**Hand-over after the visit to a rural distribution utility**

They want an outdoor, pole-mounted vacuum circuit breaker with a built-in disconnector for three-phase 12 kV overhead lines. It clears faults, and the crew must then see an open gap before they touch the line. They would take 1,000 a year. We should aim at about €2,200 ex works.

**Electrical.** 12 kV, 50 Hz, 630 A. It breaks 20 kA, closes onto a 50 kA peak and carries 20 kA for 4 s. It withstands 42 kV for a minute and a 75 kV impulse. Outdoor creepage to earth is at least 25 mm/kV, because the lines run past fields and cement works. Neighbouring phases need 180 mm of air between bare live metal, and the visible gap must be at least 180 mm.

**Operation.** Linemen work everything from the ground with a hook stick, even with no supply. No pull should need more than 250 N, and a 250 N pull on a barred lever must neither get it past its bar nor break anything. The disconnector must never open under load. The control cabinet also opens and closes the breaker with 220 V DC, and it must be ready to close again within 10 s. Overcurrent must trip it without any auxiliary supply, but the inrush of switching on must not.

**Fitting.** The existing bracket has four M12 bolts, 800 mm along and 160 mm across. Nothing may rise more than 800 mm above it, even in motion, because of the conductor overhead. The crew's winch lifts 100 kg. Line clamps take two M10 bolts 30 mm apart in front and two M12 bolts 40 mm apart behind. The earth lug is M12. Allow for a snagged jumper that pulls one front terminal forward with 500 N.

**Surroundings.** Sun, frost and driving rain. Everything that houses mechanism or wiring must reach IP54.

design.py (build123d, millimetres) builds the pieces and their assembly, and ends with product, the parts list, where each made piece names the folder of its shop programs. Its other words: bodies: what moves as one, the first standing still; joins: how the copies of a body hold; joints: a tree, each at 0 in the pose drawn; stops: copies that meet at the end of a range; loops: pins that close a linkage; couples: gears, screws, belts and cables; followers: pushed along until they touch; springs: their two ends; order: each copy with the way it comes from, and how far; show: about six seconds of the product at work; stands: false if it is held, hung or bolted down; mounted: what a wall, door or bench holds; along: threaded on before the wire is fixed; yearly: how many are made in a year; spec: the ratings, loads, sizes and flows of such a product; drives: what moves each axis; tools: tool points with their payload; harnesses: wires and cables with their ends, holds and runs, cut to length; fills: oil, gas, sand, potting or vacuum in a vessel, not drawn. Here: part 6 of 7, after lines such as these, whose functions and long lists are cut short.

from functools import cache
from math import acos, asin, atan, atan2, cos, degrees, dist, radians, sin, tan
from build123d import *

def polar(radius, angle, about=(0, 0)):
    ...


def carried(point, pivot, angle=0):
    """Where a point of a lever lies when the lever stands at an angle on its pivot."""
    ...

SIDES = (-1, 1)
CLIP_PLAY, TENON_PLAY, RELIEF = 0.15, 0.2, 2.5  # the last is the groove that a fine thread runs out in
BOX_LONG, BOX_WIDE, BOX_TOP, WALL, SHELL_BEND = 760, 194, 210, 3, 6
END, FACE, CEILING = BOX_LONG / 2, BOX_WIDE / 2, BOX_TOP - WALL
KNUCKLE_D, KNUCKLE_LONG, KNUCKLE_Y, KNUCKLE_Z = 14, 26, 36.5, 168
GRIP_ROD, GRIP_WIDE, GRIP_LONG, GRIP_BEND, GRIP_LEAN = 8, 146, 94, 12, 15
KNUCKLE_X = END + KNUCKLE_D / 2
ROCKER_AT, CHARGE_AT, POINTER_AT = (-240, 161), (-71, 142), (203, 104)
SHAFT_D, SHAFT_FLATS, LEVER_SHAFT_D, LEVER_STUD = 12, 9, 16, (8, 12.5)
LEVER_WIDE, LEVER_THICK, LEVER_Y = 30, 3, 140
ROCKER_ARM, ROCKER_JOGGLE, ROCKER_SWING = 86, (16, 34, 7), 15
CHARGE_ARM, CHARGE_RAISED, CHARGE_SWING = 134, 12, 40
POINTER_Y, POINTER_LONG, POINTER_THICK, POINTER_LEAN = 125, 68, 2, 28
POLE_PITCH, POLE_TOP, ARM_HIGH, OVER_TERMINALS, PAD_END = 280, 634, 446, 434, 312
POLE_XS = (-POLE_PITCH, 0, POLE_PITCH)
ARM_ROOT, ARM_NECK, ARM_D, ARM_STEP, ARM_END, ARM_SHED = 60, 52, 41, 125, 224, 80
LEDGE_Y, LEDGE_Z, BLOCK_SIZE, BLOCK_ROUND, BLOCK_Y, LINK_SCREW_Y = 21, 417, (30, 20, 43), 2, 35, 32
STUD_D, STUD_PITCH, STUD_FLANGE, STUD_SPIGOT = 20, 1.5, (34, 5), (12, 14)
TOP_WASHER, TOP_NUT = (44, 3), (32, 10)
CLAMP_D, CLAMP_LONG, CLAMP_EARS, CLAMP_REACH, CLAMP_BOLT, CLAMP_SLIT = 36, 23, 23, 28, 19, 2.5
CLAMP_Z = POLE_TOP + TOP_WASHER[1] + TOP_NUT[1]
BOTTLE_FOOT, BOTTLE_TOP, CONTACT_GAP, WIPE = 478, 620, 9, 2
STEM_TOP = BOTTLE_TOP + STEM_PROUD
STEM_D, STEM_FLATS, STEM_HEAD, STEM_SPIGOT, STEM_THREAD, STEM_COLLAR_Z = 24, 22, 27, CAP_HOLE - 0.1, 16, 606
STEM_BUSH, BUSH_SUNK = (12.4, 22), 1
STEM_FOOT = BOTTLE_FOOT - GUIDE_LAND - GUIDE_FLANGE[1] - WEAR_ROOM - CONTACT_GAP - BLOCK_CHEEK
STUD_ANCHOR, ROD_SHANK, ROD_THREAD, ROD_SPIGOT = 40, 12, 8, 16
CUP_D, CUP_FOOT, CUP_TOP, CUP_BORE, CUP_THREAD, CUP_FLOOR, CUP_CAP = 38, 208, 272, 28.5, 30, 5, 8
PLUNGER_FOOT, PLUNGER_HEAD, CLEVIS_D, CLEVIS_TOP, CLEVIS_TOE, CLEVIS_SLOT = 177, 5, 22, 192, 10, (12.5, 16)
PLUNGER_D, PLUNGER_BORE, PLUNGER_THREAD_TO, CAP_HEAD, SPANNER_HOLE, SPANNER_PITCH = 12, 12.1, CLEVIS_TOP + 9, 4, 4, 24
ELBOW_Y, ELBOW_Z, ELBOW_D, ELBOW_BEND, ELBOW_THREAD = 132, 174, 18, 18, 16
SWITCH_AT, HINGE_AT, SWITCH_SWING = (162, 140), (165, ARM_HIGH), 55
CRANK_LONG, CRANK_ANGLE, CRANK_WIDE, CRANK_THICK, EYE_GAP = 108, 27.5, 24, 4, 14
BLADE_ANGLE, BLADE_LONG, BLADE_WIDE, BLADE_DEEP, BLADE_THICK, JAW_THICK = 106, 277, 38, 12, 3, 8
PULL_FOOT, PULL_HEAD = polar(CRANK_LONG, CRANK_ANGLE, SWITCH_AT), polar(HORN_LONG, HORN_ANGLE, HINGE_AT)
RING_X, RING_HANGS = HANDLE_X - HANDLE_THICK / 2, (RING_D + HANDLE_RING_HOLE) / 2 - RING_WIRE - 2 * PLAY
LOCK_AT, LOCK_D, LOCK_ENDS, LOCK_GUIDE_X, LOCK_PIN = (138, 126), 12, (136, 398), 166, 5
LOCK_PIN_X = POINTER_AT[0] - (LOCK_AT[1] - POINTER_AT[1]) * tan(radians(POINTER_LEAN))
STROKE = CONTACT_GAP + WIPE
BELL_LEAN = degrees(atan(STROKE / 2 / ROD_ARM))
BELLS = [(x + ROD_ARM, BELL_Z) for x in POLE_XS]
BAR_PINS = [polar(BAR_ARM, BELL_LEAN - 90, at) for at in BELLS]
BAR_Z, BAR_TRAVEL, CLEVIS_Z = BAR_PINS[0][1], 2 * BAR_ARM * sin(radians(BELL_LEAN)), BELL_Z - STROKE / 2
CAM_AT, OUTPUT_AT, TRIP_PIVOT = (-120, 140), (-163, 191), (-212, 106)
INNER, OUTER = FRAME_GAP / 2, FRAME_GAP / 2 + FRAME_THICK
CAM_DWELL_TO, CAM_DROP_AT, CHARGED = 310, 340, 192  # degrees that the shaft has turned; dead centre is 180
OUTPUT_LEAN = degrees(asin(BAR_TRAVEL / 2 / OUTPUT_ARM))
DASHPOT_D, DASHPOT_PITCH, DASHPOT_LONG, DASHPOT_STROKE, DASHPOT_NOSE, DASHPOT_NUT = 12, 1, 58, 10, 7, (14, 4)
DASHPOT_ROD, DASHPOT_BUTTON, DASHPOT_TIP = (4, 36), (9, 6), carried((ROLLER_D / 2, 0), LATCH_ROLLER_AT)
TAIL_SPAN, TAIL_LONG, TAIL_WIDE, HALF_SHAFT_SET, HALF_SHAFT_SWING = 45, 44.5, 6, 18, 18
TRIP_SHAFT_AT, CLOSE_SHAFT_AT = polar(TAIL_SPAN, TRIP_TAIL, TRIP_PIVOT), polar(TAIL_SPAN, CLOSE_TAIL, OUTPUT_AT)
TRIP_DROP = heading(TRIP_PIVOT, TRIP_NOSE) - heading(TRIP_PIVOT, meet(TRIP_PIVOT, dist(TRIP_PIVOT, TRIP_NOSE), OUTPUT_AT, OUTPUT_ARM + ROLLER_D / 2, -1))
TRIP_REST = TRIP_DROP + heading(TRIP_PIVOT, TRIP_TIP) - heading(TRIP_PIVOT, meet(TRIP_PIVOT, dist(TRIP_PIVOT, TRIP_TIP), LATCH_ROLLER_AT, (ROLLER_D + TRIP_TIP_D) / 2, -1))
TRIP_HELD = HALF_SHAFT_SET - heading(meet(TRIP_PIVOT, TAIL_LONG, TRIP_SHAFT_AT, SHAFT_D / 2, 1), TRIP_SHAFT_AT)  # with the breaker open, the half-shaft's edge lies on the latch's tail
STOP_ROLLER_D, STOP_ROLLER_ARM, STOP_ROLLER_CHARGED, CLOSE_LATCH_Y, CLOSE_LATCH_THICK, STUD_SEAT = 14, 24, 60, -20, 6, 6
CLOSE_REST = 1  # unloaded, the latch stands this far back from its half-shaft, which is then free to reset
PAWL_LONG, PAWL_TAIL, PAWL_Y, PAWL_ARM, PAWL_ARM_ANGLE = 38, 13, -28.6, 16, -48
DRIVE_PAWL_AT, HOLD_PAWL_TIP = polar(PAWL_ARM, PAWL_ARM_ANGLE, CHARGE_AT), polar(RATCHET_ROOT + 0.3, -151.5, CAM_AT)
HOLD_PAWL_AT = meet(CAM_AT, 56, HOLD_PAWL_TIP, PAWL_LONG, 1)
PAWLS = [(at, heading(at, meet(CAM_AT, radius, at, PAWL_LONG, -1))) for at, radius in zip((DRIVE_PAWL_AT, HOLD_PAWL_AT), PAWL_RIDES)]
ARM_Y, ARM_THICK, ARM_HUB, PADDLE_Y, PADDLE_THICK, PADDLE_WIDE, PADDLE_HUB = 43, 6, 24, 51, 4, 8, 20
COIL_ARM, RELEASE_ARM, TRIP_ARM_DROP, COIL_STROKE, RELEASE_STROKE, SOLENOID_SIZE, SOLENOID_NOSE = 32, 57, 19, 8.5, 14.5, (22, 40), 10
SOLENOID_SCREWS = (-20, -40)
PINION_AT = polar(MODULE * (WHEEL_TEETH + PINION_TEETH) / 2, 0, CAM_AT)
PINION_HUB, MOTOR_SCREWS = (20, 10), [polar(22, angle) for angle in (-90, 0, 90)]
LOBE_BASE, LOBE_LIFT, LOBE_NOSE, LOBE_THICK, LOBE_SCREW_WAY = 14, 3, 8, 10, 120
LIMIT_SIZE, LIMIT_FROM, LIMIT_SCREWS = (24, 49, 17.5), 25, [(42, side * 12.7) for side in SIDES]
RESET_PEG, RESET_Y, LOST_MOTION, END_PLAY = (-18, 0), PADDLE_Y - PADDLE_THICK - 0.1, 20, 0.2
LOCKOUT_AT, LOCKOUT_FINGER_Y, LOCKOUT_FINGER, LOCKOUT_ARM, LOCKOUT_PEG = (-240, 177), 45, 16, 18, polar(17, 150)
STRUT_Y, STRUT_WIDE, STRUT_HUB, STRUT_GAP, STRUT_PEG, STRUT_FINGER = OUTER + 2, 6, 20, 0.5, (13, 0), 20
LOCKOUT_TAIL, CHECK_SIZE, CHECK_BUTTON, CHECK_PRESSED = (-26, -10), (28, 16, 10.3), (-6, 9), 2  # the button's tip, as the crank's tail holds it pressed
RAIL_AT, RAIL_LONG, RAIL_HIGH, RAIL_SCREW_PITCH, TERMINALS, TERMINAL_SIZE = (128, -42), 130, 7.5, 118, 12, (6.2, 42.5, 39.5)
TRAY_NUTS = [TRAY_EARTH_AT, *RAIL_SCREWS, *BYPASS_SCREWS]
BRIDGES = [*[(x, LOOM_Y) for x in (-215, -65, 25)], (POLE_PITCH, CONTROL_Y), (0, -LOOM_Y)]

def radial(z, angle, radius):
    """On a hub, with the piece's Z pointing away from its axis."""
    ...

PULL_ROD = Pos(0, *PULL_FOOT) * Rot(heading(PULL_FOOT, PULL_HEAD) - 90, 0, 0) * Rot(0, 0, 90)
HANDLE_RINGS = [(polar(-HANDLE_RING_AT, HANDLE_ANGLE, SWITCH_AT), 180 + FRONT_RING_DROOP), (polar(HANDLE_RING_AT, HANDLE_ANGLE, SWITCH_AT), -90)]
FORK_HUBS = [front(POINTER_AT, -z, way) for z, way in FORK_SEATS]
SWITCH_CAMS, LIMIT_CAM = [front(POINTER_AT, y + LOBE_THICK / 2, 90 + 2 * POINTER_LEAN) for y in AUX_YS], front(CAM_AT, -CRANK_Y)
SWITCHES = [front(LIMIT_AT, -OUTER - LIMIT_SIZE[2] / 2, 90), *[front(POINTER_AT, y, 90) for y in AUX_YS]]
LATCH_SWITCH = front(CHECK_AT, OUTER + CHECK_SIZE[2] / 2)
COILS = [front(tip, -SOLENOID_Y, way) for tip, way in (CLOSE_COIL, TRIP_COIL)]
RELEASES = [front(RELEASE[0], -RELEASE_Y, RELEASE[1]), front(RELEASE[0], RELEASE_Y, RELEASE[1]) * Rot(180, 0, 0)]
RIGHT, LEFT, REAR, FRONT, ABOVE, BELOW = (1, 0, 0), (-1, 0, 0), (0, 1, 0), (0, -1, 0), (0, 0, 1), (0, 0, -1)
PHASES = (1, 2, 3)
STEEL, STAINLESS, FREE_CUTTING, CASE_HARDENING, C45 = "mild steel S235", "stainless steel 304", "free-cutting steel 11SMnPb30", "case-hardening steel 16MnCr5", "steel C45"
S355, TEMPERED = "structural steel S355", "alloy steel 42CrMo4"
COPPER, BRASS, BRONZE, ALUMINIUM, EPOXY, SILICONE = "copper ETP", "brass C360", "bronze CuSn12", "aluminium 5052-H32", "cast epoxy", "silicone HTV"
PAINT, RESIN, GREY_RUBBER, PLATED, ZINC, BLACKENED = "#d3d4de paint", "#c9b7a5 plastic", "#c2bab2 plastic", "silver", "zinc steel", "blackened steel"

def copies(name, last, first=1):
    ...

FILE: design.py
def of(phase, name, each=1):
    """The copies that belong to one pole, gland or lever."""
    return copies(name, each * phase, each * (phase - 1) + 1)


def numbered(number, *names):
    return [f"{name}-{number}" for name in names]


def made(material, finish, *names):
    return {name: {"folder": name.lower().replace(" ", "_").replace("-", "_"), "material": material, "finish": finish} for name in names}


def standard(name, *pieces):
    return {piece: {"bought": name} for piece in pieces}


def unit(name, material, finish, grams):
    return {"bought": name, "material": material, "finish": finish, "grams": grams}


def thread(male, diameter, pitch, start, end):
    start, end = ((0, 0, at) if isinstance(at, (int, float)) else at for at in (start, end))
    return {"male": male, "d": diameter, "pitch": pitch, "from": start, "to": end}


def in_box(at, y=0):
    return (at[0], y, at[1])


def put(way, travel, *names):
    return {"put": list(names), "from": way, "travel": travel}


def from_below(moves, *names):
    """Through the open floor of the box; the moves lead from the place to above the opening."""
    return {"put": list(names), "path": [*moves, (0, 0, -BOX_TOP)]}


def in_turn(way, travel, *names):
    return [put(way, travel, name) for name in names]


def in_place(how, *names):
    return {"put": list(names), "in_place": how}


def group(name, first, steps):
    return {"group": name, "steps": [{"put": [first]}, *steps]}


def built(name, first, steps, way, travel):
    """A group that is built aside on its first piece, and then fitted."""
    return [group(name, first, steps), put(way, travel, f"@{name}")]


def hinge(name, at, axis, limits=None, on="frame", **more):
    return {"name": name, "type": "hinge", "on": on, "moves": name, "at": at, "axis": axis, **({"range": limits} if limits else {}), **more}


def slide(name, at, axis, limits, on="frame", **more):
    return {**hinge(name, at, axis, limits, on, **more), "type": "slide"}


MOTOR = "worm gear motor 220 V DC 70 W, 15 rpm, 6 N m"
COIL, OVERCURRENT = "push solenoid 220 V DC 220 W pulse, stroke 8.5, 35 N", "overcurrent release solenoid 5 A AC 155 VA pulse, stroke 14.5, 7 N"
CHECK_SWITCH = "miniature DC microswitch V3 with blow-out magnet, 250 V DC 2 A, normally open, with leads"
MICROSWITCH, SHOCK_ABSORBER = "roller plunger DC switch with blow-out magnet, 250 V DC 3 A (1.5 A inductive), change-over", "shock absorber M12x1 with return spring, stroke 10, 16 J"
PIECES = {
    **made(STEEL, PAINT, "Shell", "Left end plate", "Right end plate", "Rim", "Cover", "Left ear", "Right ear", "Stop pin", "Rod guide", "Crank lug", "Spring lug", "Frame post",
           "Tray post", "Tie bridge", "Buffer boss", "Knuckle", "Gland boss", "Pointer boss", "Hub", "Crank", "Stop arm", "Interlock sleeve", "Shaft extension", "Interlock finger", "Handle hub", "Lockout sector"),
    **made(S355, PAINT, "Lockout lever", "Handle", "Handle ring", "Carrying handle", "Rocker", "Charging lever", "Pull ring"),
    **made(S355, ZINC, "Dashpot holder"),
    **made(TEMPERED, ZINC, "Interlock rod"),
    **made(TEMPERED, BLACKENED, "Trunnion", "Tappet", "Charging arm", "Closing paddle", "Lockout finger", "Lockout crank", "Interlock strut"),
    **made(STEEL, ZINC, "Disconnector shaft", "Interlock fork", "Pointer fork", "Fork hub", "Bell crank", "Drive bar", "Buffer pad", "Front plate", "Rear plate", "Beam",
           "Trip paddle", "Release paddle", "Reset arm", "Switch cam", "Limit cam", "Rod eye"),
    **made(STEEL, "#e2b52c paint", "Pointer"),
    **made("galvanised steel DX51D", ZINC, "Gear tray"),
    **made(FREE_CUTTING, ZINC, "Rod stud", "Spring cup", "Clevis", "Pillar", "Bearing housing", "Short spacer", "Long spacer", "Front cam spacer", "Rear cam spacer"),
    **made(C45, BLACKENED, "Plunger", "Link pin", "Clevis pin", "Spring pin", "Output pivot", "Latch pivot", "Spring anchor", "Roller stud", "Crank pin", "Driving pawl pin", "Holding pawl pin",
           "Spring crank", "Output cheek", "Gear wheel", "Pinion"),
    **made(CASE_HARDENING, BLACKENED, "Cam shaft", "Cam", "Ratchet", "Stop roller", "Pawl", "Trip latch", "Closing latch", "Closing half-shaft", "Trip half-shaft"),
    **made(STAINLESS, "stainless steel", "Hood", "Name plate", "End cap", "Arc shield", "End shield", "Stem bush", "Blade lever", "Earth pad"),
    **made("stainless steel 303", "stainless steel", "Pointer shaft", "Hinge sleeve", "Tie sleeve"),
    **made("stainless steel 17-4PH", "stainless steel", "Lever shaft"),
    **made("stainless steel 316L", "stainless steel", "Bellows"),
    **made(ALUMINIUM, "white paint", "Position plate", "Tag", "Rating label"),
    **{name: made(ALUMINIUM, colour, "Handle tag")["Handle tag"] for name, colour in (("Closing tag", "#d8302c paint"), ("Opening tag", "#1fa59c paint"))},
    **made(BRASS, "brass", "Gland", "Foot insert", "Boss insert", "Top washer", "Top nut", "Cup cap"),
    **made(BRONZE, "bronze", "Ear bush", "Link bush", "Pivot bush"),
    **made("copper OFHC", "copper", "Fixed stem", "Moving stem", "Shield ring"),
    **made("laminated busbar copper", PLATED, "Flexible link"),
    **made(COPPER, PLATED, "Top stud", "Conductor block", "Side conductor", "Stem block", "Jaw", "Front terminal", "Rear terminal", "Hinge leaf", "Left blade", "Right blade"),
    **made("copper-chromium contact", "copper", "Fixed contact", "Moving contact"),
    **made("ceramic Al2O3", "white plastic", "Envelope"),
    **made("PA6", "white plastic", "Stem guide"),
    **made("ASA", "#bdb5a8 plastic", "Socket case"),
    **made("rubber EPDM", "black rubber", "Case gasket", "Gland gasket"),
    **made("foam", "black rubber", "Cover gasket"),  # closed-cell EPDM
    **made(EPOXY, RESIN, "Pole body", "Drive rod", "Transformer casting"),
    **made("pultruded GRP", RESIN, "Blade guard", "Pull rod core"),
    **made(SILICONE, GREY_RUBBER, "Buffer layer", "Lead sleeve"),
    **made(SILICONE, "#bab6b5 plastic", "Pull rod sheds"),
    **made("grain-oriented electrical steel", "blue paint", "Transformer core"),
    **made("copper winding", "copper", "Transformer winding"),
    **made("spring steel", BLACKENED, "Contact spring", "Opening spring", "Closing spring"),
    **made("spring steel", ZINC, "Small spring", "Return spring", "Reset spring", "Latch spring"),
    **made(STAINLESS, "stainless steel", "Pinch spring"),
    **made("FR4", "green plastic", "Delay board"),
    **standard("ISO4017 M5x12", "Cover screw"), **standard("ISO4017 M8x25", "Clamp bolt", "Leaf bolt", "Handle bolt"),
    **standard("ISO4017 M8x40", "Tie bolt"), **standard("ISO4017 M8x50", "Pinch bolt"), **standard("ISO4017 M10x20", "Pole bolt"),
    **standard("ISO4017 M10x45", "Hinge bolt"), **standard("ISO4017 M12x25", "Earth bolt"),
    **standard("ISO4762 M5x12", "Motor screw"), **standard("ISO4762 M5x35", "Pad screw"), **standard("ISO4762 M6x16", "Frame screw"),
    **standard("ISO4762 M4x8", "Solenoid screw"), **standard("ISO4762 M8x16", "Link screw"), **standard("ISO4762 M8x25", "Beam screw"),
    **standard("ISO7045 M3x6", "Plate screw", "Board screw"), **standard("ISO7045 M3x10", "Hood screw"),
    **standard("ISO7045 M4x6", "Rail screw", "Tray earth screw"), **standard("ISO7045 M4x8", "Housing screw", "Paddle screw", "Release screw", "Module screw"),
    **standard("ISO7045 M4x10", "Gland screw"), **standard("ISO7045 M4x25", "Limit screw", "Relay screw"), **standard("ISO7045 M4x45", "Auxiliary screw"),
    **standard("ISO7045 M5x10", "Pointer screw", "Tray screw"), **standard("ISO4026 M5x6", "Pinion screw", "Cam screw"), **standard("ISO4026 M5x8", "Fork screw"),
    **standard("TAPPING 4.2x16", "Case screw"), **standard("CLINCH M4", "Tray nut"), **standard("RIVET 2x4", "Tag rivet", "Handle rivet"), **standard("STANDOFF M3x12", "Standoff"),
    **standard("ISO4035 M12", "Plunger nut"), **standard("DIN1587 M8", "Dome nut"),
    **standard("ISO10511 M3", "Hood nut"), **standard("ISO10511 M4", "Auxiliary nut"),
    **standard("ISO7040 M5", "Pad nut"), **standard("ISO7040 M8", "Blade nut"), **standard("ISO7040 M10", "Hinge nut"),
    **standard("ISO7089 M8", "Lever washer", "Clamp washer", "Blade washer"), **standard("ISO7089 M10", "Eye washer", "Strut washer"),
    **standard("ISO7089 M12", "Earth washer"),
    **standard("DIN6799 6", "Link clip", "Clevis clip", "Pawl clip"), **standard("DIN6799 8", "Half-shaft clip", "Strut clip"), **standard("DIN6799 9", "Shaft clip"),
    **standard("ISO7045 M3x16", "Latch switch screw"), **standard("ISO4026 M6x45", "Lockout screw"), **standard("ISO7089 M6", "Lockout washer"), **standard("ISO4032 M6", "Lockout nut"),
    **standard("ISO2338 8x18", "Roller pin"),
    **{name: unit(f"grooved pin ISO 8741 {size}", "steel", ZINC, grams) for name, size, grams in (("Latch stop", "4x20", 2), ("Tappet stop", "8x12", 5))},
    **{name: unit(f"hardened dowel pin ISO 8734 {size}", "bearing steel 100Cr6", "steel", grams) for name, size, grams in (("Tappet pin", "5x14", 2), ("Strut pin", "6x60", 13))},
    **{name: unit(f"coiled spring pin ISO 8748 {size}", "stainless steel 420", "stainless steel", grams) for name, size, grams in (("Hub pin", "6x35", 6), ("Interlock pin", "5x20", 2), ("Crank dowel", "5x32", 4))},
    **standard("ORING 9.5x1.5", "Shaft seal"), **standard("ORING 140x2", "Pole seal"),
    **{name: unit("conical spring washer DIN 6796 M8", "stainless spring steel 301", "stainless steel", 3) for name in ("Link washer", "Leaf washer")},
    "Pole washer": unit("conical spring washer DIN 6796 M10", "spring steel", ZINC, 6),
    "Stem discs": unit("disc springs DIN 2093 A25, two nested pairs", "spring steel", BLACKENED, 18),  # 7.1 free and 6 solid: 5.7 kN, or 19 MPa on the stem's 300 mm2
    "Earth spring washer": unit("conical spring washer DIN 6796 M12", "stainless spring steel 301", "stainless steel", 12),
    **{name: unit("split lock washer DIN 127 M8", "stainless spring steel 301", "stainless steel", 2) for name in ("Clamp lock washer", "Lever lock washer")},
    **{name: unit(f"serrated safety washer M{size}", "spring steel", BLACKENED, grams) for name, size, grams in (("Frame washer", 6, 0.25), ("Beam washer", 8, 0.45))},
    "Earth lock washer": unit("toothed lock washer DIN 6798 M4", "spring steel", ZINC, 0.1),
    "Cover washer": unit("toothed lock washer DIN 6798 M5", "stainless spring steel 301", "stainless steel", 0.25),
    "Cover spacer": unit("spacer ring 5.3x8x2.5", STAINLESS, "stainless steel", 0.55),
    "Elbow seal": unit("sealing washer M16", "rubber EPDM", "grey plastic", 0.4),
    "Paddle washer": unit("large washer ISO 7093 M4", "steel", ZINC, 1),
    "Pointer washer": unit("large washer ISO 7093 M5", STAINLESS, "stainless steel", 1.5),
    "Pinch washer": unit("large washer ISO 7093 M8", STAINLESS, "stainless steel", 6),
    "Disc springs": unit("disc springs DIN 2093 B25, stack of 7", "stainless spring steel 301", "stainless steel", 19),  # 11.2 free: 550 N, with 2.2 of travel
    "Eye pin": unit("clevis pin ISO 2341 B 10x32", STAINLESS, "stainless steel", 27),
    "Split pin": {**unit("split pin ISO 1234 3.2x20", STAINLESS, "stainless steel", 1), "set": True},
    "Getter": unit("getter ring 54x44, zirconium alloy on steel strip", STAINLESS, "stainless steel", 2),
    **{name: unit(f"grooved spring anchor pin {size}", "steel", ZINC, grams)
       for name, size, grams in (("Lever peg", "4x12", 1), ("Short peg", "4x12", 1), ("Long peg", "4x20", 2), ("Latch peg", "4x25", 2), ("Lug peg", "8x18", 6))},
    "Key": unit("parallel key DIN 6885-3 6x4x70", C45, "steel", 13),
    "Needle bearing": unit("needle roller bearing HK1512", "steel", "steel", 11),
    "Trip bearing": unit("ball bearing 61801-2Z, 12x21x5", "steel", "steel", 6),
    "Track roller": unit("needle track roller STO8", "steel", "steel", 26),
    "Freewheel": unit("sprag freewheel bearing CSK20P", "steel", "steel", 110),
    "Rubber buffer": unit("rubber buffer 20x8 with stud M6", "rubber", "black rubber", 8),
    "Lifting eye": unit("weld-on lifting eye 18 mm, 140 kg", STEEL, PAINT, 27),
    "Elbow": unit("conduit elbow 90 degrees M16x1.5", STAINLESS, "stainless steel", 100),
    **{name: unit("gland lock nut M16x1.5", "brass", "nickel", 4) for name in ("Elbow nut", "Socket nut", "Drain nut")},
    "Drain plug": unit("breather drain plug M16x1.5, IP66", "brass", "nickel", 20),
    "Control socket": unit("insulated circular panel socket M16, 8 pins, 250 V 5 A, IP67", "PA6-GF30", "#bdb5a8 plastic", 18),  # it takes an angled plug, which clears the foot
    "Socket cap": unit("dust cap for a circular socket", "PA6", "#bdb5a8 plastic", 4),
    "Grommet": unit("open grommet for a hole of 20", "rubber", "black rubber", 2),
    "Motor case": unit(MOTOR, "steel", "dark grey paint", 1050), "Motor shaft": unit(MOTOR, "steel", "steel", 30),
    "Coil": unit(COIL, "steel", ZINC, 95), "Coil plunger": unit(COIL, "steel", "steel", 20),
    "Release": unit(OVERCURRENT, "steel", ZINC, 400), "Release plunger": unit(OVERCURRENT, "steel", "steel", 135),
    "Closing relay": unit("one-shot timing relay 220 V DC, 0.1 s, solid-state output 2 A with suppressor", "PA6", "black plastic", 70),
    "Bypass module": unit("antiparallel thyristor module 1200 V 175 A, surge 1500 A, insulated base, solder pins", "PBT-GF30", "black plastic", 20),
    "Latch switch": unit(CHECK_SWITCH, "PBT-GF30", "black plastic", 7), "Latch switch button": unit(CHECK_SWITCH, "PA6", "white plastic", 0.2),
    "Switch": unit(MICROSWITCH, "bakelite", "black plastic", 28), "Switch plunger": unit(MICROSWITCH, "steel", "steel", 3),
    "Dashpot": unit(SHOCK_ABSORBER, "steel", BLACKENED, 38), "Dashpot rod": unit(SHOCK_ABSORBER, "steel", "chrome", 6),
    "Dashpot nut": unit("thin lock nut M12x1", "steel", BLACKENED, 2),
    "Terminal rail": unit("DIN rail 35x7.5, 130 long", "steel", ZINC, 45),
    "Terminal block": unit("rail terminal block 4 mm2, 800 V 32 A", "PA6", "grey plastic", 9),
    "End stop": unit("rail end stop 9.5", "PA6", "grey plastic", 8),
}

for piece, threads in {
    "Fixed stem": [thread(False, STUD_SPIGOT[0], 1.75, STEM_TOP, STEM_TOP - STUD_SPIGOT[1] - 2)],
    "Top stud": [thread(True, STUD_SPIGOT[0], 1.75, STEM_TOP - STUD_SPIGOT[1], STEM_TOP - 3), thread(True, STUD_D, STUD_PITCH, CLAMP_Z + CLAMP_LONG, POLE_TOP)],
    "Top nut": [thread(False, STUD_D, STUD_PITCH, TOP_NUT[1], 0)],
    "Jaw": [thread(False, STUD_D, STUD_PITCH, 0, CLAMP_LONG)],
    "Front terminal": [thread(False, STUD_D, STUD_PITCH, 0, CLAMP_LONG)],
    "Side conductor": [thread(True, STEM_THREAD, STUD_PITCH, BLOCK_Y - BLOCK_SIZE[1] / 2, BLOCK_Y + BLOCK_SIZE[1] / 2 - RELIEF), thread(True, STUD_D, STUD_PITCH, ARM_END + CLAMP_LONG, ARM_END - 2)],
    "Conductor block": [thread(False, STEM_THREAD, STUD_PITCH, *[(0, side * BLOCK_SIZE[1] / 2 - BLOCK_Y, ARM_HIGH) for side in SIDES])],
    "Stem bush": [thread(False, ROD_THREAD, 1.25, 0, STEM_BUSH[1])],
    "Rod stud": [thread(True, ROD_THREAD, 1.25, *[STEM_FOOT + BUSH_SUNK + z for z in (ROD_SPIGOT, RELIEF)])],
    "Spring cup": [thread(False, CUP_THREAD, STUD_PITCH, CUP_FOOT, CUP_FOOT + CUP_CAP)],
    "Cup cap": [thread(True, CUP_THREAD, STUD_PITCH, CUP_CAP, RELIEF)],
    "Plunger": [thread(True, PLUNGER_D, 1.75, PLUNGER_FOOT, PLUNGER_THREAD_TO)],
    "Clevis": [thread(False, PLUNGER_D, 1.75, CLEVIS_TOP - CLEVIS_Z, CLEVIS_SLOT[1])],
    "Lever shaft": [thread(True, LEVER_STUD[0], 1.25, *[LEVER_Y + LEVER_THICK - END_PLAY + z for z in (LEVER_STUD[1], 2)])],
    "Elbow": [thread(True, ELBOW_THREAD, 1.5, (0, 0, 0), (0, 10, 0))],
    "Control socket": [thread(True, ELBOW_THREAD, 1.5, 0, 10), thread(True, 21, 1, -22, -16)],
    "Socket cap": [thread(False, 21, 1, -19, -22)],
    **{nut: [thread(False, ELBOW_THREAD, 1.5, 0, 4)] for nut in ("Elbow nut", "Socket nut", "Drain nut")},
    "Drain plug": [thread(True, ELBOW_THREAD, 1.5, 0, 9)],
    "Dashpot": [thread(True, DASHPOT_D, DASHPOT_PITCH, DASHPOT_NOSE, DASHPOT_NOSE + DASHPOT_LONG)],
    "Dashpot nut": [thread(False, DASHPOT_D, DASHPOT_PITCH, 0, DASHPOT_NUT[1])],
    "Rubber buffer": [thread(True, 6, 1, 0, -6)],
    "Motor case": [thread(False, 5, 0.8, (*at, 0), (*at, -10)) for at in MOTOR_SCREWS],
    "Coil": [thread(False, 4, 0.7, (x, 0, -SOLENOID_SIZE[0] / 2), (x, 0, 4 - SOLENOID_SIZE[0] / 2)) for x in SOLENOID_SCREWS],
}.items():
    PIECES[piece]["threads"] = threads
PIECES["Handle ring"]["set"] = True  # bent shut through the handle's hole, and then butt-welded

SOLENOIDS = {"closing coil": ("Coil", 1, COILS[0], COIL_STROKE, 35), "trip coil": ("Coil", 2, COILS[1], COIL_STROKE, 35),
             "release A": ("Release", 1, RELEASES[0], RELEASE_STROKE, 7), "release C": ("Release", 2, RELEASES[1], RELEASE_STROKE, 7)}
SWITCH_NAMES = ("limit switch", "coil switch", "signal switch")
LEVER_SET = ("Trunnion", "Lever shaft", "Shaft seal", "Shaft clip", "Lever washer", "Lever lock washer", "Dome nut")
BODIES = {
    "frame": ["Shell-1"],
    # The stop roller turns on its stud; the gear wheel and the freewheel's outer ring stand still while the cam runs ahead of the motor
    "cam": [*numbered(1, "Cam shaft", "Key", "Cam", "Front cam spacer", "Rear cam spacer", "Ratchet", "Roller stud", "Stop roller", "Freewheel", "Gear wheel", "Spring crank", "Crank dowel",
                      "Crank pin", "Limit cam", "Cam screw")],
    "motor": numbered(1, "Motor shaft", "Pinion", "Pinion screw"),
    "output lever": [*copies("Output cheek", 2), "Pivot bush-1", *copies("Track roller", 2), "Roller pin-1", "Strut pin-1", "Link pin-7", "Link clip-7"],  # the rollers turn on their pins
    "drive bars": [*copies("Drive bar", 2), "Buffer pad-1", *copies("Pad screw", 2), *copies("Pad nut", 2), "Spring pin-1", *copies("Link pin", 6, 4), *copies("Link clip", 6, 4)],
    "rocker": [*numbered(1, *LEVER_SET, "Rocker", "Tappet", "Tappet stop"), *copies("Tappet pin", 2),
               *copies("Pull ring", 2), *copies("Tag", 2), *copies("Tag rivet", 4), "Lever peg-9"],
    "charging lever": [*numbered(1, "Charging lever", "Charging arm", "Driving pawl pin", "Pawl clip"), *numbered(2, *LEVER_SET),
                       "Pull ring-3", "Tag-3", *of(3, "Tag rivet", 2), "Lever peg-8"],
    "driving pawl": numbered(1, "Pawl", "Lever peg"),
    "holding pawl": numbered(2, "Pawl", "Lever peg"),
    "closing latch": ["Closing latch-1", "Lever peg-3"],
    "trip latch": ["Trip latch-1", "Pivot bush-2", "Latch peg-1"],
    "closing half-shaft": [*numbered(1, "Closing half-shaft", "Closing paddle", "Lockout finger", "Paddle washer", "Paddle screw"), *copies("Half-shaft clip", 2),
                           *numbered(4, "Lever peg", "Paddle washer", "Paddle screw")],
    "lockout": [*numbered(1, "Lockout crank", "Lockout lever", "Lockout screw"), *copies("Lockout washer", 2), *copies("Lockout nut", 2),
                *numbered(3, "Trunnion", "Lever shaft", "Lever washer", "Lever lock washer", "Dome nut"), *numbered(5, "Shaft seal", "Shaft clip"), "Lever peg-10"],
    "trip half-shaft": [*numbered(1, "Trip half-shaft", "Reset arm"), *copies("Paddle washer", 3, 2), *copies("Paddle screw", 3, 2), *copies("Half-shaft clip", 4, 3), "Lever peg-11"],
    "closing interlock": ["Interlock strut-1", "Lever peg-7"],
    "latch switch": ["Latch switch button-1"],
    "dashpot": ["Dashpot rod-1"],
    "trip paddle": ["Trip paddle-1", "Lever peg-5"],
    "release paddle": ["Release paddle-1", "Lever peg-6"],
    "pointer": [*numbered(1, "Pointer shaft", "Pointer", "Pointer washer", "Pointer screw", "Pointer fork", "Interlock fork"), *copies("Fork hub", 2), *copies("Fork screw", 2),
                *copies("Shaft seal", 4, 3), *copies("Shaft clip", 4, 3), *copies("Switch cam", 2), *copies("Cam screw", 3, 2)],
    "interlock": numbered(1, "Interlock rod", "Interlock pin"),
    "disconnector": [*numbered(1, "Disconnector shaft", "Interlock sleeve", "Shaft extension", "Interlock finger", "Lockout sector", "Handle hub", "Handle", "Handle bolt"), *copies("Hub", 5), *copies("Hub pin", 6), *copies("Crank", 6),
                     "Closing tag-1", "Opening tag-1", *copies("Handle rivet", 4), *copies("Stop arm", 2), *copies("Eye pin", 6)[::2], *copies("Split pin", 6)[::2], *copies("Eye washer", 6)[::2]],
    "front ring": ["Handle ring-1"], "rear ring": ["Handle ring-2"], "left handle": ["Carrying handle-1"], "right handle": ["Carrying handle-2"],
    **{name: [f"{kind} plunger-{number}"] for name, (kind, number, *_) in SOLENOIDS.items()},
    **{name: [f"Switch plunger-{number}"] for number, name in enumerate(SWITCH_NAMES, 1)},
    **{f"bell crank {k}": [f"Bell crank-{k}", *of(k, "Link bush", 2)] for k in PHASES},
    **{f"plunger {k}": numbered(k, "Plunger", "Plunger nut", "Clevis", "Clevis pin", "Clevis clip") for k in PHASES},
    **{f"moving contact {k}": [*numbered(k, "Moving contact", "Moving stem", "Stem bush", "Stem block", "Stem discs", "Rod stud", "Drive rod", "Spring cup", "Cup cap"), f"End shield-{2 * k - 1}"] for k in PHASES},
    **{f"blade {k}": [*numbered(k, "Left blade", "Right blade", "Blade guard", "Disc springs", "Hinge sleeve", "Hinge bolt", "Hinge nut", "Tie sleeve", "Tie bolt", "Pinch spring", "Pinch washer", "Pinch bolt"),
                      *of(k, "Blade lever", 2), *of(k, "Blade washer", 2), *of(k, "Blade nut", 2), *numbered(2 * k, "Eye pin", "Eye washer", "Split pin")] for k in PHASES},
    **{f"pull rod {k}": [*of(k, "Rod eye", 2), *numbered(k, "Pull rod core", "Pull rod sheds")] for k in PHASES},
}


def joined(how, base, *others):
    return [[base, other, how] for other in others]


def pole_joins(k):
    moving, fixed = numbered(k, "Moving contact", "Fixed contact")
    (low_cap, high_cap), (low_shield, high_shield), (low_tube, high_tube) = (of(k, name, 2) for name in ("End cap", "End shield", "Envelope"))
    return [
        [low_tube, low_cap, "braze"], [high_tube, high_cap, "braze"], *joined("braze", f"Shield ring-{k}", low_tube, high_tube, f"Arc shield-{k}"),
        *joined("braze", f"Moving stem-{k}", moving, low_shield, f"Stem bush-{k}"),
        *joined("braze", f"Fixed stem-{k}", fixed, high_shield, high_cap), *joined("glue", low_cap, f"Stem guide-{k}"),
        [low_cap, f"Bellows-{k}", "braze"],  # its other end is brazed to the moving stem's shield
        [f"Getter-{k}", high_cap, "weld"],  # spot welds
        *joined("overmould", f"Buffer layer-{k}", low_tube, high_tube),
        *[[f"Pole body-{k}", insert, "overmould"] for insert in (*numbered(k, "Buffer layer", "Fixed stem", "Top stud", "Conductor block", "Side conductor", "Boss insert"), *of(k, "Foot insert", 4))],
        *[[f"Drive rod-{k}", insert, "overmould"] for insert in numbered(k, "Rod stud", "Spring cup")],
        *joined("crimp", f"Pull rod core-{k}", *of(k, "Rod eye", 2)), *joined("overmould", f"Pull rod sheds-{k}", f"Pull rod core-{k}", *of(k, "Rod eye", 2)),
        *joined("weld", f"Hub-{k}", *of(k, "Crank", 2)), *joined("press", f"Bell crank-{k}", *of(k, "Link bush", 2)),
    ]


# Threads without a lock washer or lock nut are set with threadlocker, which also seals those through the wall and the rim; the hood's screws are bedded in silicone
JOINS = [
    *joined("weld", "Shell-1", "Left end plate-1", "Right end plate-1", "Rim-1", "Rod guide-1", *copies("Crank lug", 6), *copies("Frame post", 4), *copies("Tray post", 4),
            *copies("Tie bridge", len(BRIDGES)), *copies("Lifting eye", 4), *copies("Gland boss", 3), *copies("Pointer boss", 2)),  # MIG, here and below
    *joined("weld", "Left end plate-1", "Left ear-1", "Earth pad-1", *copies("Knuckle", 2)), *joined("weld", "Left ear-1", *copies("Stop pin", 2)),
    *joined("weld", "Right end plate-1", "Right ear-1", *copies("Knuckle", 4, 3), *copies("Spring lug", 2), "Buffer boss-1"), *joined("weld", "Right ear-1", *copies("Stop pin", 4, 3)),
    *joined("weld", "Rocker-1", *copies("Pull ring", 2)), ["Pull ring-3", "Charging lever-1", "weld"], ["Stop arm-1", "Hub-4", "weld"], ["Stop arm-2", "Hub-5", "weld"],
    ["Lockout sector-1", "Hub-1", "weld"], ["Crank dowel-1", "Cam shaft-1", "press"],
    *joined("weld", "Interlock sleeve-1", "Interlock finger-1", "Shaft extension-1"), ["Handle hub-1", "Handle-1", "weld"], ["Fork hub-1", "Pointer fork-1", "weld"], ["Fork hub-2", "Interlock fork-1", "weld"],
    *[join for n, tag in enumerate(("Closing tag-1", "Opening tag-1"), 1) for rivet in of(n, "Handle rivet", 2) for join in joined("stake", rivet, "Handle-1", tag)],
    *[join for k in PHASES for join in pole_joins(k)],
    *[join for n, k in ((1, 1), (2, 3)) for join in (
        [f"Transformer winding-{n}", f"Transformer core-{n}", "glue"],  # wound on and varnished
        [f"Transformer casting-{n}", f"Transformer winding-{n}", "overmould"],
        *joined("glue", f"Transformer casting-{n}", f"Pole body-{k}", f"Rating label-{n}", f"Lead sleeve-{n}"))],  # with silicone adhesive
    ["Ear bush-1", "Left ear-1", "press"], ["Ear bush-2", "Right ear-1", "press"], *joined("press", "Disconnector shaft-1", *copies("Hub pin", 6)),
    ["Interlock pin-1", "Interlock rod-1", "press"], ["Roller stud-1", "Ratchet-1", "press"], ["Freewheel-1", "Gear wheel-1", "press"], ["Crank pin-1", "Spring crank-1", "press"],
    *[[*numbered(n, *pair), "press"] for n in (1, 2) for pair in (("Lug peg", "Spring lug"), ("Needle bearing", "Bearing housing"))],
    *[join for cheek in copies("Output cheek", 2) for join in joined("press", cheek, "Pivot bush-1", "Roller pin-1", "Strut pin-1")], *joined("press", "Trip latch-1", "Pivot bush-2", "Latch peg-1"),
    *[[peg, lever, "press"] for peg, lever in zip(
        copies("Lever peg", 11), (*copies("Pawl", 2), *numbered(1, "Closing latch", "Closing paddle", "Trip paddle", "Release paddle", "Interlock strut", "Charging arm", "Tappet", "Lockout crank", "Reset arm")))],
    *joined("press", "Front plate-1", "Trip bearing-1", "Holding pawl pin-1", *copies("Latch stop", 2), "Latch peg-2", *copies("Short peg", 3), *copies("Long peg", 4)),
    *joined("press", "Rear plate-1", "Trip bearing-2", "Latch stop-3", "Short peg-4", *copies("Long peg", 7, 5)),
    *[[trunnion, lever, "press"] for trunnion, lever in zip(copies("Trunnion", 3), numbered(1, "Tappet", "Charging arm", "Lockout crank"))],
    ["Driving pawl pin-1", "Charging arm-1", "press"], *joined("press", "Tappet-1", "Tappet stop-1", *copies("Tappet pin", 2)),
    *joined("press", "Gear tray-1", *copies("Standoff", 4), *copies("Tray nut", len(TRAY_NUTS))), *joined("snap", "Terminal rail-1", *copies("Terminal block", TERMINALS), *copies("End stop", 2)),
    *joined("solder", "Delay board-1", *copies("Bypass module", 2)),
]

# Forces:
# - Charging takes 16 N m at most at the cam: the motor gives 21, and by hand it is thirteen pulls of up to 55 N on the ring.
# - The closing spring stores 30 J. Closing takes 16.5 J, and at every angle the crank gives more torque than the cam needs. The contacts close at 0.4 m/s.
# - Each contact spring presses with 1,380 N at touch and 1,610 N when closed, and the air adds 90; a peak of 50 kA repels with 1,100 N.
# - With the opening springs, that is 2,180 N in the drive bars and 165 N on the trip half-shaft.
# - The cam holds the lever past closed for 6 ms, and latch and half-shaft are home after 3. It then sets the roller down at 0.4 m/s, with a peak of 2.5 kN.
# - Against its friction and springs, the trip half-shaft starts with 0.36 N m. A release gives 0.6 N m at its least pick-up of 6 A; the trip coil gives 1.1 N m, and 0.55 at 70 % of its voltage.
# - The dashpot takes the 14 J of opening over the last third of the stroke, so that the contacts do not rebound; the bars then rest on the rubber buffer.
LATCH_FRICTION = 160
OVERTRAVEL = 1.04  # the cam carries the latch's roller 1.1 past closed, so that the trip latch can rise
CLOSING_STROKE = [(224, 0.25), *[(turned, 0.03) for turned in (228, 232, 236, 241, 258, 275, 292, 301, CAM_DWELL_TO, 317, 330)]]
JOINTS = [
    # The rocker frees the cam as well as the coil does, and it is the cam that lifts the output lever out of its way
    hinge("cam", in_box(CAM_AT), REAR, after={"closing coil": COIL_STROKE, "output lever": 2 * OUTPUT_LEAN * OVERTRAVEL}),
    hinge("motor", in_box(PINION_AT, OUTER), REAR),
    hinge("output lever", in_box(OUTPUT_AT), REAR, [0, 2 * OUTPUT_LEAN * OVERTRAVEL], holds_by=["Trip latch-1", "Track roller-2"]),
    *[hinge(f"bell crank {k}", in_box(at), REAR, [0, 2 * BELL_LEAN * OVERTRAVEL]) for k, at in zip(PHASES, BELLS)],
    hinge("drive bars", in_box(BAR_PINS[0]), FRONT, [0, 2 * BELL_LEAN * OVERTRAVEL], on="bell crank 1"),
    *[slide(f"plunger {k}", (x, 0, CUP_FOOT), ABOVE, [0, STROKE * OVERTRAVEL]) for k, x in zip(PHASES, POLE_XS)],
    *[slide(f"moving contact {k}", (x, 0, CUP_FOOT), BELOW, [0, STROKE * OVERTRAVEL - CONTACT_GAP], on=f"plunger {k}") for k, x in zip(PHASES, POLE_XS)],
    slide("dashpot", in_box(carried((DASHPOT_NOSE, 0), DASHPOT_TIP)), LEFT, [0, DASHPOT_STROKE]),
    hinge("pointer", in_box(POINTER_AT, -FACE), REAR, [0, 2 * POINTER_LEAN + 4]),
    slide("interlock", (END, *LOCK_AT), RIGHT, [0, 2 * (POINTER_AT[0] - LOCK_PIN_X) + 2]),
    hinge("rocker", in_box(ROCKER_AT, -FACE), REAR, [-ROCKER_SWING, ROCKER_SWING]),
    hinge("charging lever", in_box(CHARGE_AT, -FACE), REAR, [0, CHARGE_SWING], after={"cam": CHARGED}),  # there it idles; until then each stroke turns the cam by a tooth
    hinge("driving pawl", in_box(DRIVE_PAWL_AT, PAWL_Y - 4), FRONT, [-6, CHARGE_SWING + 6], on="charging lever"),
    hinge("holding pawl", in_box(HOLD_PAWL_AT, PAWL_Y - 4), FRONT, [-3.5, 8]),
    hinge("closing latch", in_box(OUTPUT_AT, CLOSE_LATCH_Y - 3), FRONT, [0, CLOSE_REST + 10]),
    hinge("trip latch", in_box(TRIP_PIVOT), FRONT, [TRIP_REST - TRIP_DROP - 1, TRIP_REST + 3]),
    hinge("closing half-shaft", in_box(CLOSE_SHAFT_AT), FRONT, [0, HALF_SHAFT_SWING]),
    hinge("lockout", in_box(LOCKOUT_AT, FACE), REAR, [0, HALF_SHAFT_SWING]),
    hinge("closing interlock", in_box(OUTPUT_AT, STRUT_Y + ARM_THICK / 2), REAR, [0, 2 * OUTPUT_LEAN * OVERTRAVEL]),
    slide("latch switch", (LATCH_SWITCH * Pos(*CHECK_BUTTON)).position, ABOVE, [0, CHECK_PRESSED]),
    hinge("trip half-shaft", in_box(TRIP_SHAFT_AT), REAR, [-TRIP_HELD, HALF_SHAFT_SWING - TRIP_HELD]),
    *[hinge(name, in_box(TRIP_SHAFT_AT, side * (PADDLE_Y + PADDLE_THICK / 2)), REAR, [0, HALF_SHAFT_SWING]) for name, side in zip(("trip paddle", "release paddle"), SIDES)],
    *[slide(name, place.position, place.x_axis.direction, [0, stroke]) for name, (_, _, place, stroke, _) in SOLENOIDS.items()],
    *[slide(name, (place * Pos(LIMIT_FROM, 0, 0)).position, ABOVE, [-pressed, LOBE_LIFT + 0.5 - pressed]) for name, place, pressed in zip(SWITCH_NAMES, SWITCHES, (LOBE_LIFT, 0, 0))],
    hinge("disconnector", (0, *SWITCH_AT), LEFT, [0, SWITCH_SWING], holds_by=["Right blade-2", "Jaw-2"]),
    *[hinge(f"blade {k}", (x, *HINGE_AT), LEFT, [0, 75]) for k, x in zip(PHASES, POLE_XS)],
    *[hinge(f"pull rod {k}", (x, *PULL_FOOT), RIGHT, [0, 65], on="disconnector") for k, x in zip(PHASES, POLE_XS)],
    *[hinge(name, (RING_X, *at), RIGHT, on="disconnector", slack=True) for name, (at, _) in zip(("front ring", "rear ring"), HANDLE_RINGS)],
    hinge("left handle", (-KNUCKLE_X, 0, KNUCKLE_Z), REAR, [-1.5, 181.5], holds_by="hand"),
    hinge("right handle", (KNUCKLE_X, 0, KNUCKLE_Z), FRONT, [0, 184 - GRIP_LEAN], holds_by="hand"),
]


def pole_steps(k):
    moving, fixed = numbered(k, "Moving contact", "Fixed contact")
    (low_cap, high_cap), (low_shield, high_shield), (low_tube, high_tube) = (of(k, name, 2) for name in ("End cap", "End shield", "Envelope"))
    interrupter = [
        *in_turn(ABOVE, 110, f"Shield ring-{k}", f"Arc shield-{k}", high_tube),
        *built(f"moving end {k}", f"Moving stem-{k}", [put(ABOVE, 20, moving), *in_turn(BELOW, 80, f"Stem bush-{k}", low_shield, f"Bellows-{k}", low_cap)], BELOW, 80),
        *built(f"fixed end {k}", f"Fixed stem-{k}", [*in_turn(BELOW, 60, high_shield, fixed), *built(f"top cap {k}", high_cap, [put(BELOW, 20, f"Getter-{k}")], ABOVE, 20)], ABOVE, 80)]
    rod = [put(ABOVE, 20, f"Rod stud-{k}"), in_place("poured", f"Drive rod-{k}"), *in_turn(BELOW, 70, *numbered(k, "Contact spring", "Plunger", "Cup cap", "Plunger nut", "Clevis"))]
    pole = [
        in_place("poured", f"Buffer layer-{k}"),  # moulded under pressure
        put(ABOVE, 30, f"Top stud-{k}"), *built(f"conductor {k}", f"Conductor block-{k}", [put(FRONT, 30, f"Side conductor-{k}")], FRONT, 40),
        put(REAR, 20, f"Boss insert-{k}", *of(k, "Foot insert", 4)), in_place("poured", f"Pole body-{k}"),
        *in_turn(BELOW, 300, *numbered(k, "Stem guide", "Stem block")), *built(f"link {k}", f"Flexible link-{k}", [put(FRONT, 40, f"Stem discs-{k}")], BELOW, 300),
        *in_turn(BELOW, 300, *numbered(k, "Link washer", "Link screw")), *built(f"drive rod {k}", f"Spring cup-{k}", rod, BELOW, 280),
        put(BELOW, 80, f"Pole seal-{k}"), *in_turn(ABOVE, 50, *numbered(k, "Top washer", "Top nut", "Jaw")), *in_turn(LEFT, 40, *numbered(2 * k - 1, "Clamp washer", "Clamp lock washer", "Clamp bolt"))]
    return [group(f"interrupter {k}", low_tube, interrupter), *built(f"pole {k}", f"@interrupter {k}", pole, ABOVE, 100),
            put(BELOW, 200, *of(k, "Pole washer", 4)), put(BELOW, 220, *of(k, "Pole bolt", 4)),
            *built(f"bell crank {k}", f"Bell crank-{k}", [put(FRONT, 20, *of(k, "Link bush", 2))], BELOW, 200),
            put(REAR, 35, *numbered(k, "Link pin", "Clevis pin")), put(BELOW, 15, *numbered(k, "Link clip", "Clevis clip"))]


def blade_steps(k):
    low_eye, high_eye = of(k, "Rod eye", 2)
    along = PULL_ROD.z_axis.direction
    return [
        *in_turn(REAR, 30, f"Rear terminal-{k}", *of(k, "Hinge leaf", 2)), put(REAR, 60, *of(k, "Leaf washer", 2)), put(REAR, 80, *of(k, "Leaf bolt", 2)),
        *built(f"blade {k}", f"Blade guard-{k}", [
            put((0, *polar(1, BLADE_ANGLE - 90)), 40, f"Left blade-{k}", f"Right blade-{k}"), put((0, *polar(-1, BLADE_ANGLE)), 110, *of(k, "Blade lever", 2)),
            *in_turn(LEFT, 60, *numbered(k, "Tie sleeve", "Tie bolt", "Pinch spring", "Pinch washer", "Pinch bolt")),
            put(RIGHT, 30, *of(k, "Blade washer", 2)), put(RIGHT, 30, *of(k, "Blade nut", 2))], REAR, 120),
        put(BELOW, 50, f"Hinge nut-{k}"), *in_turn(RIGHT, 50, *numbered(k, "Hinge sleeve", "Disc springs", "Hinge bolt")),
        *built(f"pull rod {k}", low_eye, [*in_turn(along, 40, f"Pull rod core-{k}", high_eye), in_place("poured", f"Pull rod sheds-{k}")], REAR, 80),
        put(LEFT, 40, *of(k, "Eye pin", 2)), put(RIGHT, 20, *of(k, "Eye washer", 2)), put(ABOVE, 20, *of(k, "Split pin", 2))]


def lever_steps(n, lever, ends):
    rings, tags, rivets = ([name for end in ends for name in of(end, kind, count)] for kind, count in (("Pull ring", 1), ("Tag", 1), ("Tag rivet", 2)))
    return [*built(lever.lower(), f"{lever}-1", [put(FRONT, 20, *rings), put(FRONT, 20, *tags), put(FRONT, 20, *rivets)], FRONT, 30), *in_turn(FRONT, 30, *numbered(n, "Lever washer", "Lever lock washer", "Dome nut"))]


def gland_steps(n, way):
    return [*in_turn(way, 50, *numbered(n, "Gland gasket", "Gland")), put(way, 20, *of(n, "Gland screw", 3))]


def shaft_steps(number, n, way):
    """A lever's shaft gets seal, gland and clip on the bench, and is plugged into its trunnion from outside."""
    bench = [*in_turn(-Vector(way), 75, *numbered(n, "Shaft seal", "Gland", "Gland gasket")), put(BELOW, 15, f"Shaft clip-{n}")]
    return [*built(f"lever shaft {number}", f"Lever shaft-{number}", bench, way, 80), put(way, 20, *of(n, "Gland screw", 3))]


def transformer_steps(n):
    return [*in_turn(FRONT, 20, *numbered(n, "Elbow seal", "Elbow")), from_below([(0, 16, 0)], f"Elbow nut-{n}"),
            *built(f"transformer {n}", f"Transformer core-{n}", [in_place("wound", f"Transformer winding-{n}"), in_place("poured", f"Transformer casting-{n}"),
                                                                 put(RIGHT, 20, f"Rating label-{n}")], FRONT, 130), put(FRONT, 60, f"Lead sleeve-{n}")]


BOX_STEPS = [
    {"put": ["Shell-1"]}, put(BELOW, 200, *copies("Frame post", 4), *copies("Tray post", 4), *copies("Crank lug", 6), *copies("Tie bridge", len(BRIDGES))), put(FRONT, 20, *copies("Gland boss", 2), "Pointer boss-1"),
    put(REAR, 20, "Gland boss-3", "Pointer boss-2", "Rod guide-1"), put(ABOVE, 20, *copies("Lifting eye", 4)), *in_turn(LEFT, 20, "Left end plate-1", "Earth pad-1"),
    *built("right end", "Right end plate-1", [put(LEFT, 20, *copies("Spring lug", 2), "Buffer boss-1")], RIGHT, 40), put(BELOW, 60, "Rim-1"),
    *built("left ear", "Left ear-1", [put(RIGHT, 20, *copies("Stop pin", 2))], REAR, 20), *built("right ear", "Right ear-1", [put(LEFT, 20, *copies("Stop pin", 4, 3))], REAR, 20),
    *[step for n, way in ((1, LEFT), (2, RIGHT))
      for step in built(f"handle {n}", f"Carrying handle-{n}", [put(REAR, 26, f"Knuckle-{2 * n - 1}"), put(FRONT, 26, f"Knuckle-{2 * n}")], way, 40)],
    put(LEFT, 20, "Rubber buffer-1"), put(RIGHT, 20, *copies("Ear bush", 2)), from_below([(0, 20, 0), (-20, 0, 0)], "Lug peg-1"), from_below([(0, -20, 0), (-20, 0, 0)], "Lug peg-2"),
    *in_turn(RIGHT, 20, "Grommet-1", "Case gasket-1"),
    *built("socket case", "Socket case-1", [
        put(BELOW, 20, "Control socket-1"), {"put": ["Socket nut-1"], "path": [(0, 0, 12), (-30, 0, 0)]}, put(BELOW, 20, "Socket cap-1"),
        put(ABOVE, 130, "Hood-1"), put(LEFT, 20, *copies("Hood nut", 2)), put(FRONT, 15, "Hood screw-1"), put(REAR, 15, "Hood screw-2")], ABOVE, 180),
    from_below([(-34, 0, 0)], *copies("Case screw", 4)),
    *in_turn(LEFT, 40, *copies("Earth washer", 2), "Earth spring washer-1", "Earth bolt-1"),
    *gland_steps(3, FRONT),
]
MECHANISM_STEPS = [
    put(REAR, 30, "Trip bearing-1", "Latch stop-1", "Latch peg-2", "Short peg-1", *copies("Long peg", 2)), put(FRONT, 30, "Holding pawl pin-1", "Latch stop-2", *copies("Short peg", 3, 2), *copies("Long peg", 4, 3)),
    put(REAR, 20, *copies("Trunnion", 2)), *built("charging arm", "Charging arm-1", [put(FRONT, 30, "Driving pawl pin-1", "Lever peg-8")], FRONT, 30),
    *built("tappet", "Tappet-1", [put(FRONT, 20, *copies("Tappet pin", 2), "Lever peg-9"), put(REAR, 20, "Tappet stop-1")], FRONT, 30),
    *built("front bearing", "Bearing housing-1", [put(FRONT, 20, "Needle bearing-1")], FRONT, 20), put(FRONT, 20, *copies("Housing screw", 3)),
    put(REAR, 20, *copies("Beam", 2), *copies("Pillar", 2), "Spring anchor-1"), *[put(FRONT, 30, *copies(name, 4)) for name in ("Frame washer", "Frame screw")],
    *built("dashpot", "Dashpot holder-1", [put(RIGHT, 50, "Dashpot-1", "Dashpot rod-1"), put(RIGHT, 35, "Dashpot nut-1")], REAR, 20),
    *[put(FRONT, 30, *numbered(n, kind, f"{kind} plunger")) for kind, n in (("Coil", 1), ("Coil", 2), ("Release", 1))], put(REAR, 20, *copies("Solenoid screw", 4)),
    put(FRONT, 50, *copies("Release screw", 2)), *in_turn(FRONT, 30, "Closing relay-1", "Relay screw-1"),
    *[step for n in (1, 2) for step in built(f"pawl {n}", f"Pawl-{n}", [put(REAR, 20, f"Lever peg-{n}")], REAR, 14)],
    *[put(in_box(polar(1, way + 90)), 12, f"Pawl clip-{n}") for n, (_, way) in enumerate(PAWLS, 1)],
    *built("cam shaft", "Cam shaft-1", [
        put(RIGHT, 20, "Key-1"), *in_turn(FRONT, 80, "Cam-1", "Front cam spacer-1"), *built("ratchet", "Ratchet-1", in_turn(REAR, 20, "Stop roller-1", "Roller stud-1"), FRONT, 60),
        put(REAR, 80, "Rear cam spacer-1"), *built("gear wheel", "Gear wheel-1", [put(REAR, 20, "Freewheel-1")], REAR, 60)], REAR, 120),
    put(REAR, 20, "Short spacer-1"),
    group("closing latch", "Closing latch-1", [put(FRONT, 20, "Lever peg-3")]), {"put": ["@closing latch"], "path": [(0, 8, 0), (0, 0, 60)]},
    put(REAR, 110, "Closing half-shaft-1", "Trip half-shaft-1"), put(REAR, 12, *copies("Small spring", 3)),
    group("output lever", "Output cheek-1", [put(REAR, 20, "Pivot bush-1", "Roller pin-1"), *in_turn(REAR, 20, "Track roller-1", "Output cheek-2", "Strut pin-1")]),
    {"put": ["@output lever"], "path": [(-16, 0, 0), (0, 0, 140)]},
    put(ABOVE, 30, "Short spacer-2"), put(REAR, 90, "Output pivot-1"), put(BELOW, 40, "Track roller-2"),
    group("trip latch", "Trip latch-1", [put(FRONT, 30, "Pivot bush-2", "Latch peg-1")]), {"put": ["@trip latch"], "path": [(-15, 0, -5), (0, 90, 0)]},
    put(BELOW, 60, "Long spacer-1"), put(REAR, 90, "Latch pivot-1"), put(REAR, 12, "Latch spring-1"),
    *built("rear plate", "Rear plate-1", [
        put(REAR, 30, "Trip bearing-2", "Latch stop-3", "Short peg-4", *copies("Long peg", 7, 5)),
        put(FRONT, 20, "Trunnion-3"), *built("lockout crank", "Lockout crank-1", [put(REAR, 20, "Lever peg-10")], REAR, 30),
        *built("rear bearing", "Bearing housing-2", [put(REAR, 20, "Needle bearing-2")], REAR, 20), put(REAR, 20, *copies("Housing screw", 6, 4)),
        put(REAR, 40, "Motor case-1", "Motor shaft-1"),
        put(FRONT, 30, *copies("Motor screw", 3), "Pinion-1"), put(BELOW, 15, "Pinion screw-1")], REAR, 80),
    *[put(REAR, 30, *copies(name, 8, 5)) for name in ("Frame washer", "Frame screw")], put(ABOVE, 14, *copies("Half-shaft clip", 4)),
    *built("closing paddle", "Closing paddle-1", [put(REAR, 20, "Lever peg-4")], FRONT, 30), *built("trip paddle", "Trip paddle-1", [put(REAR, 20, "Lever peg-5")], FRONT, 30),
    put(FRONT, 20, *copies("Paddle washer", 2)), put(FRONT, 20, *copies("Paddle screw", 2)), put(FRONT, 20, *copies("Small spring", 5, 4), *copies("Return spring", 2)),
    *built("reset arm", "Reset arm-1", [put(REAR, 20, "Lever peg-11")], REAR, 30), *built("release paddle", "Release paddle-1", [put(FRONT, 20, "Lever peg-6")], REAR, 30),
    *in_turn(REAR, 20, "Paddle washer-3", "Paddle screw-3"), put(REAR, 20, "Small spring-6", "Reset spring-1"),
    *in_turn(REAR, 20, "Lockout finger-1", "Paddle washer-4", "Paddle screw-4"),
    *in_turn(REAR, 20, "Return spring-3", "Strut washer-1"), *built("interlock strut", "Interlock strut-1", [put(REAR, 20, "Lever peg-7")], REAR, 30),
    put(ABOVE, 14, "Strut clip-1"), put(REAR, 20, "Small spring-7"), put(REAR, 30, "Latch switch-1", "Latch switch button-1"), put(REAR, 30, *copies("Latch switch screw", 2)),
    *built("spring crank", "Spring crank-1", [put(REAR, 20, "Crank pin-1")], REAR, 30), put(BELOW, 40, "Crank dowel-1"), put(REAR, 30, "Closing spring-1"),
    put(FRONT, 20, "Limit cam-1"), put(ABOVE, 25, "Cam screw-1"),
    put(FRONT, 30, "Switch-1", "Switch plunger-1"), put(FRONT, 30, *copies("Limit screw", 2)),
    *built("drive bars", "Drive bar-1", [put(REAR, 40, "Spring pin-1", "Buffer pad-1"), put(REAR, 40, "Drive bar-2"), put(FRONT, 40, *copies("Pad screw", 2)),
                                         put(REAR, 20, *copies("Pad nut", 2))], RIGHT, 240),
    put(REAR, 35, "Link pin-7"), put(BELOW, 15, "Link clip-7"), put(REAR, 50, "Release-2", "Release plunger-2"), put(REAR, 60, *copies("Release screw", 4, 3)),
]
TRAY_STEPS = [
    put(ABOVE, 20, *copies("Standoff", 4), *copies("Tray nut", len(TRAY_NUTS))), put(BELOW, 20, *copies("Bypass module", 2)), put(BELOW, 20, *copies("Module screw", 4)),
    put(BELOW, 20, "Terminal rail-1", "Delay board-1", "Earth lock washer-1"),
    put(BELOW, 20, *copies("Rail screw", 2), *copies("Board screw", 4), "Tray earth screw-1"),
    *in_turn(BELOW, 20, *copies("Terminal block", TERMINALS), *copies("End stop", 2)),
    *[put(FRONT, 20, *numbered(n, "Switch", "Switch plunger")) for n in (2, 3)], put(FRONT, 50, *copies("Auxiliary screw", 2)), put(REAR, 20, *copies("Auxiliary nut", 2)),
]
ORDER = [
    *BOX_STEPS,
    *[step for k in PHASES for step in pole_steps(k)],
    *built("gear tray", "Gear tray-1", TRAY_STEPS, BELOW, 200), put(BELOW, 200, *copies("Tray screw", 4)),
    *transformer_steps(1), *transformer_steps(2),
    *built("mechanism", "Front plate-1", MECHANISM_STEPS, BELOW, 210), *[put(BELOW, 180, *copies(name, 4)) for name in ("Beam washer", "Beam screw")],
    from_below([(0, 60, 0)], "Link pin-4"), from_below([(0, 35, 0)], *copies("Link pin", 6, 5)), put(BELOW, 15, *copies("Link clip", 6, 4)),
    *built("pointer fork", "Pointer fork-1", [put(FRONT, 20, "Fork hub-1")], FRONT, 30), put(BELOW, 130, *copies("Switch cam", 2)),
    *shaft_steps(1, 1, FRONT), *shaft_steps(2, 2, FRONT), *shaft_steps(3, 5, REAR),
    *built("pointer shaft", "Pointer shaft-1", [put(FRONT, 40, "Shaft seal-3")], FRONT, 250), put(REAR, 40, "Shaft seal-4"), *gland_steps(4, REAR),  # each seal meets only its own gland's lead-in
    put(BELOW, 15, *copies("Shaft clip", 4, 3)),
    put(FORK_HUBS[0].x_axis.direction, 15, "Fork screw-1"), put((SWITCH_CAMS[1] * radial(0, LOBE_SCREW_WAY, 0)).z_axis.direction, 15, *copies("Cam screw", 3, 2)),
    put(BELOW, 80, *copies("Opening spring", 2)),
    *in_turn(FRONT, 20, "Name plate-1", "Position plate-1"), put(FRONT, 20, *copies("Plate screw", 6)), *in_turn(FRONT, 20, *numbered(1, "Pointer", "Pointer washer", "Pointer screw")),

    *lever_steps(1, "Rocker", (1, 2)), *lever_steps(2, "Charging lever", (3,)), *in_turn(REAR, 30, "Lockout lever-1", *numbered(3, "Lever washer", "Lever lock washer", "Dome nut")),
    *built("lockout screw", "Lockout screw-1", in_turn(RIGHT, 20, "Lockout washer-2", "Lockout nut-2"), RIGHT, 45), *in_turn(LEFT, 35, "Lockout washer-1", "Lockout nut-1"),
    put(FRONT, 40, *copies("Front terminal", 3)), *[put(RIGHT, 40, *copies(name, 6)[1::2]) for name in ("Clamp washer", "Clamp lock washer", "Clamp bolt")],
    *built("interlock fork", "Interlock fork-1", [put(FRONT, 20, "Fork hub-2")], REAR, 20), put(BELOW, 15, "Fork screw-2"), put(RIGHT, 270, "Interlock rod-1"), put(REAR, 25, "Interlock pin-1"),
    *[step for k in PHASES for step in built(f"crank {k}", f"Hub-{k}", [put((0, *polar(1, CRANK_ANGLE)), 20, *of(k, "Crank", 2)), *[put(RIGHT, 20, "Lockout sector-1")] * (k == 1)], REAR, 60)],
    *built("left stop", "Hub-4", [put(LEFT, 20, "Stop arm-1")], REAR, 80), *built("right stop", "Hub-5", [put(RIGHT, 20, "Stop arm-2")], REAR, 80),
    put(RIGHT, 780, "Disconnector shaft-1"),
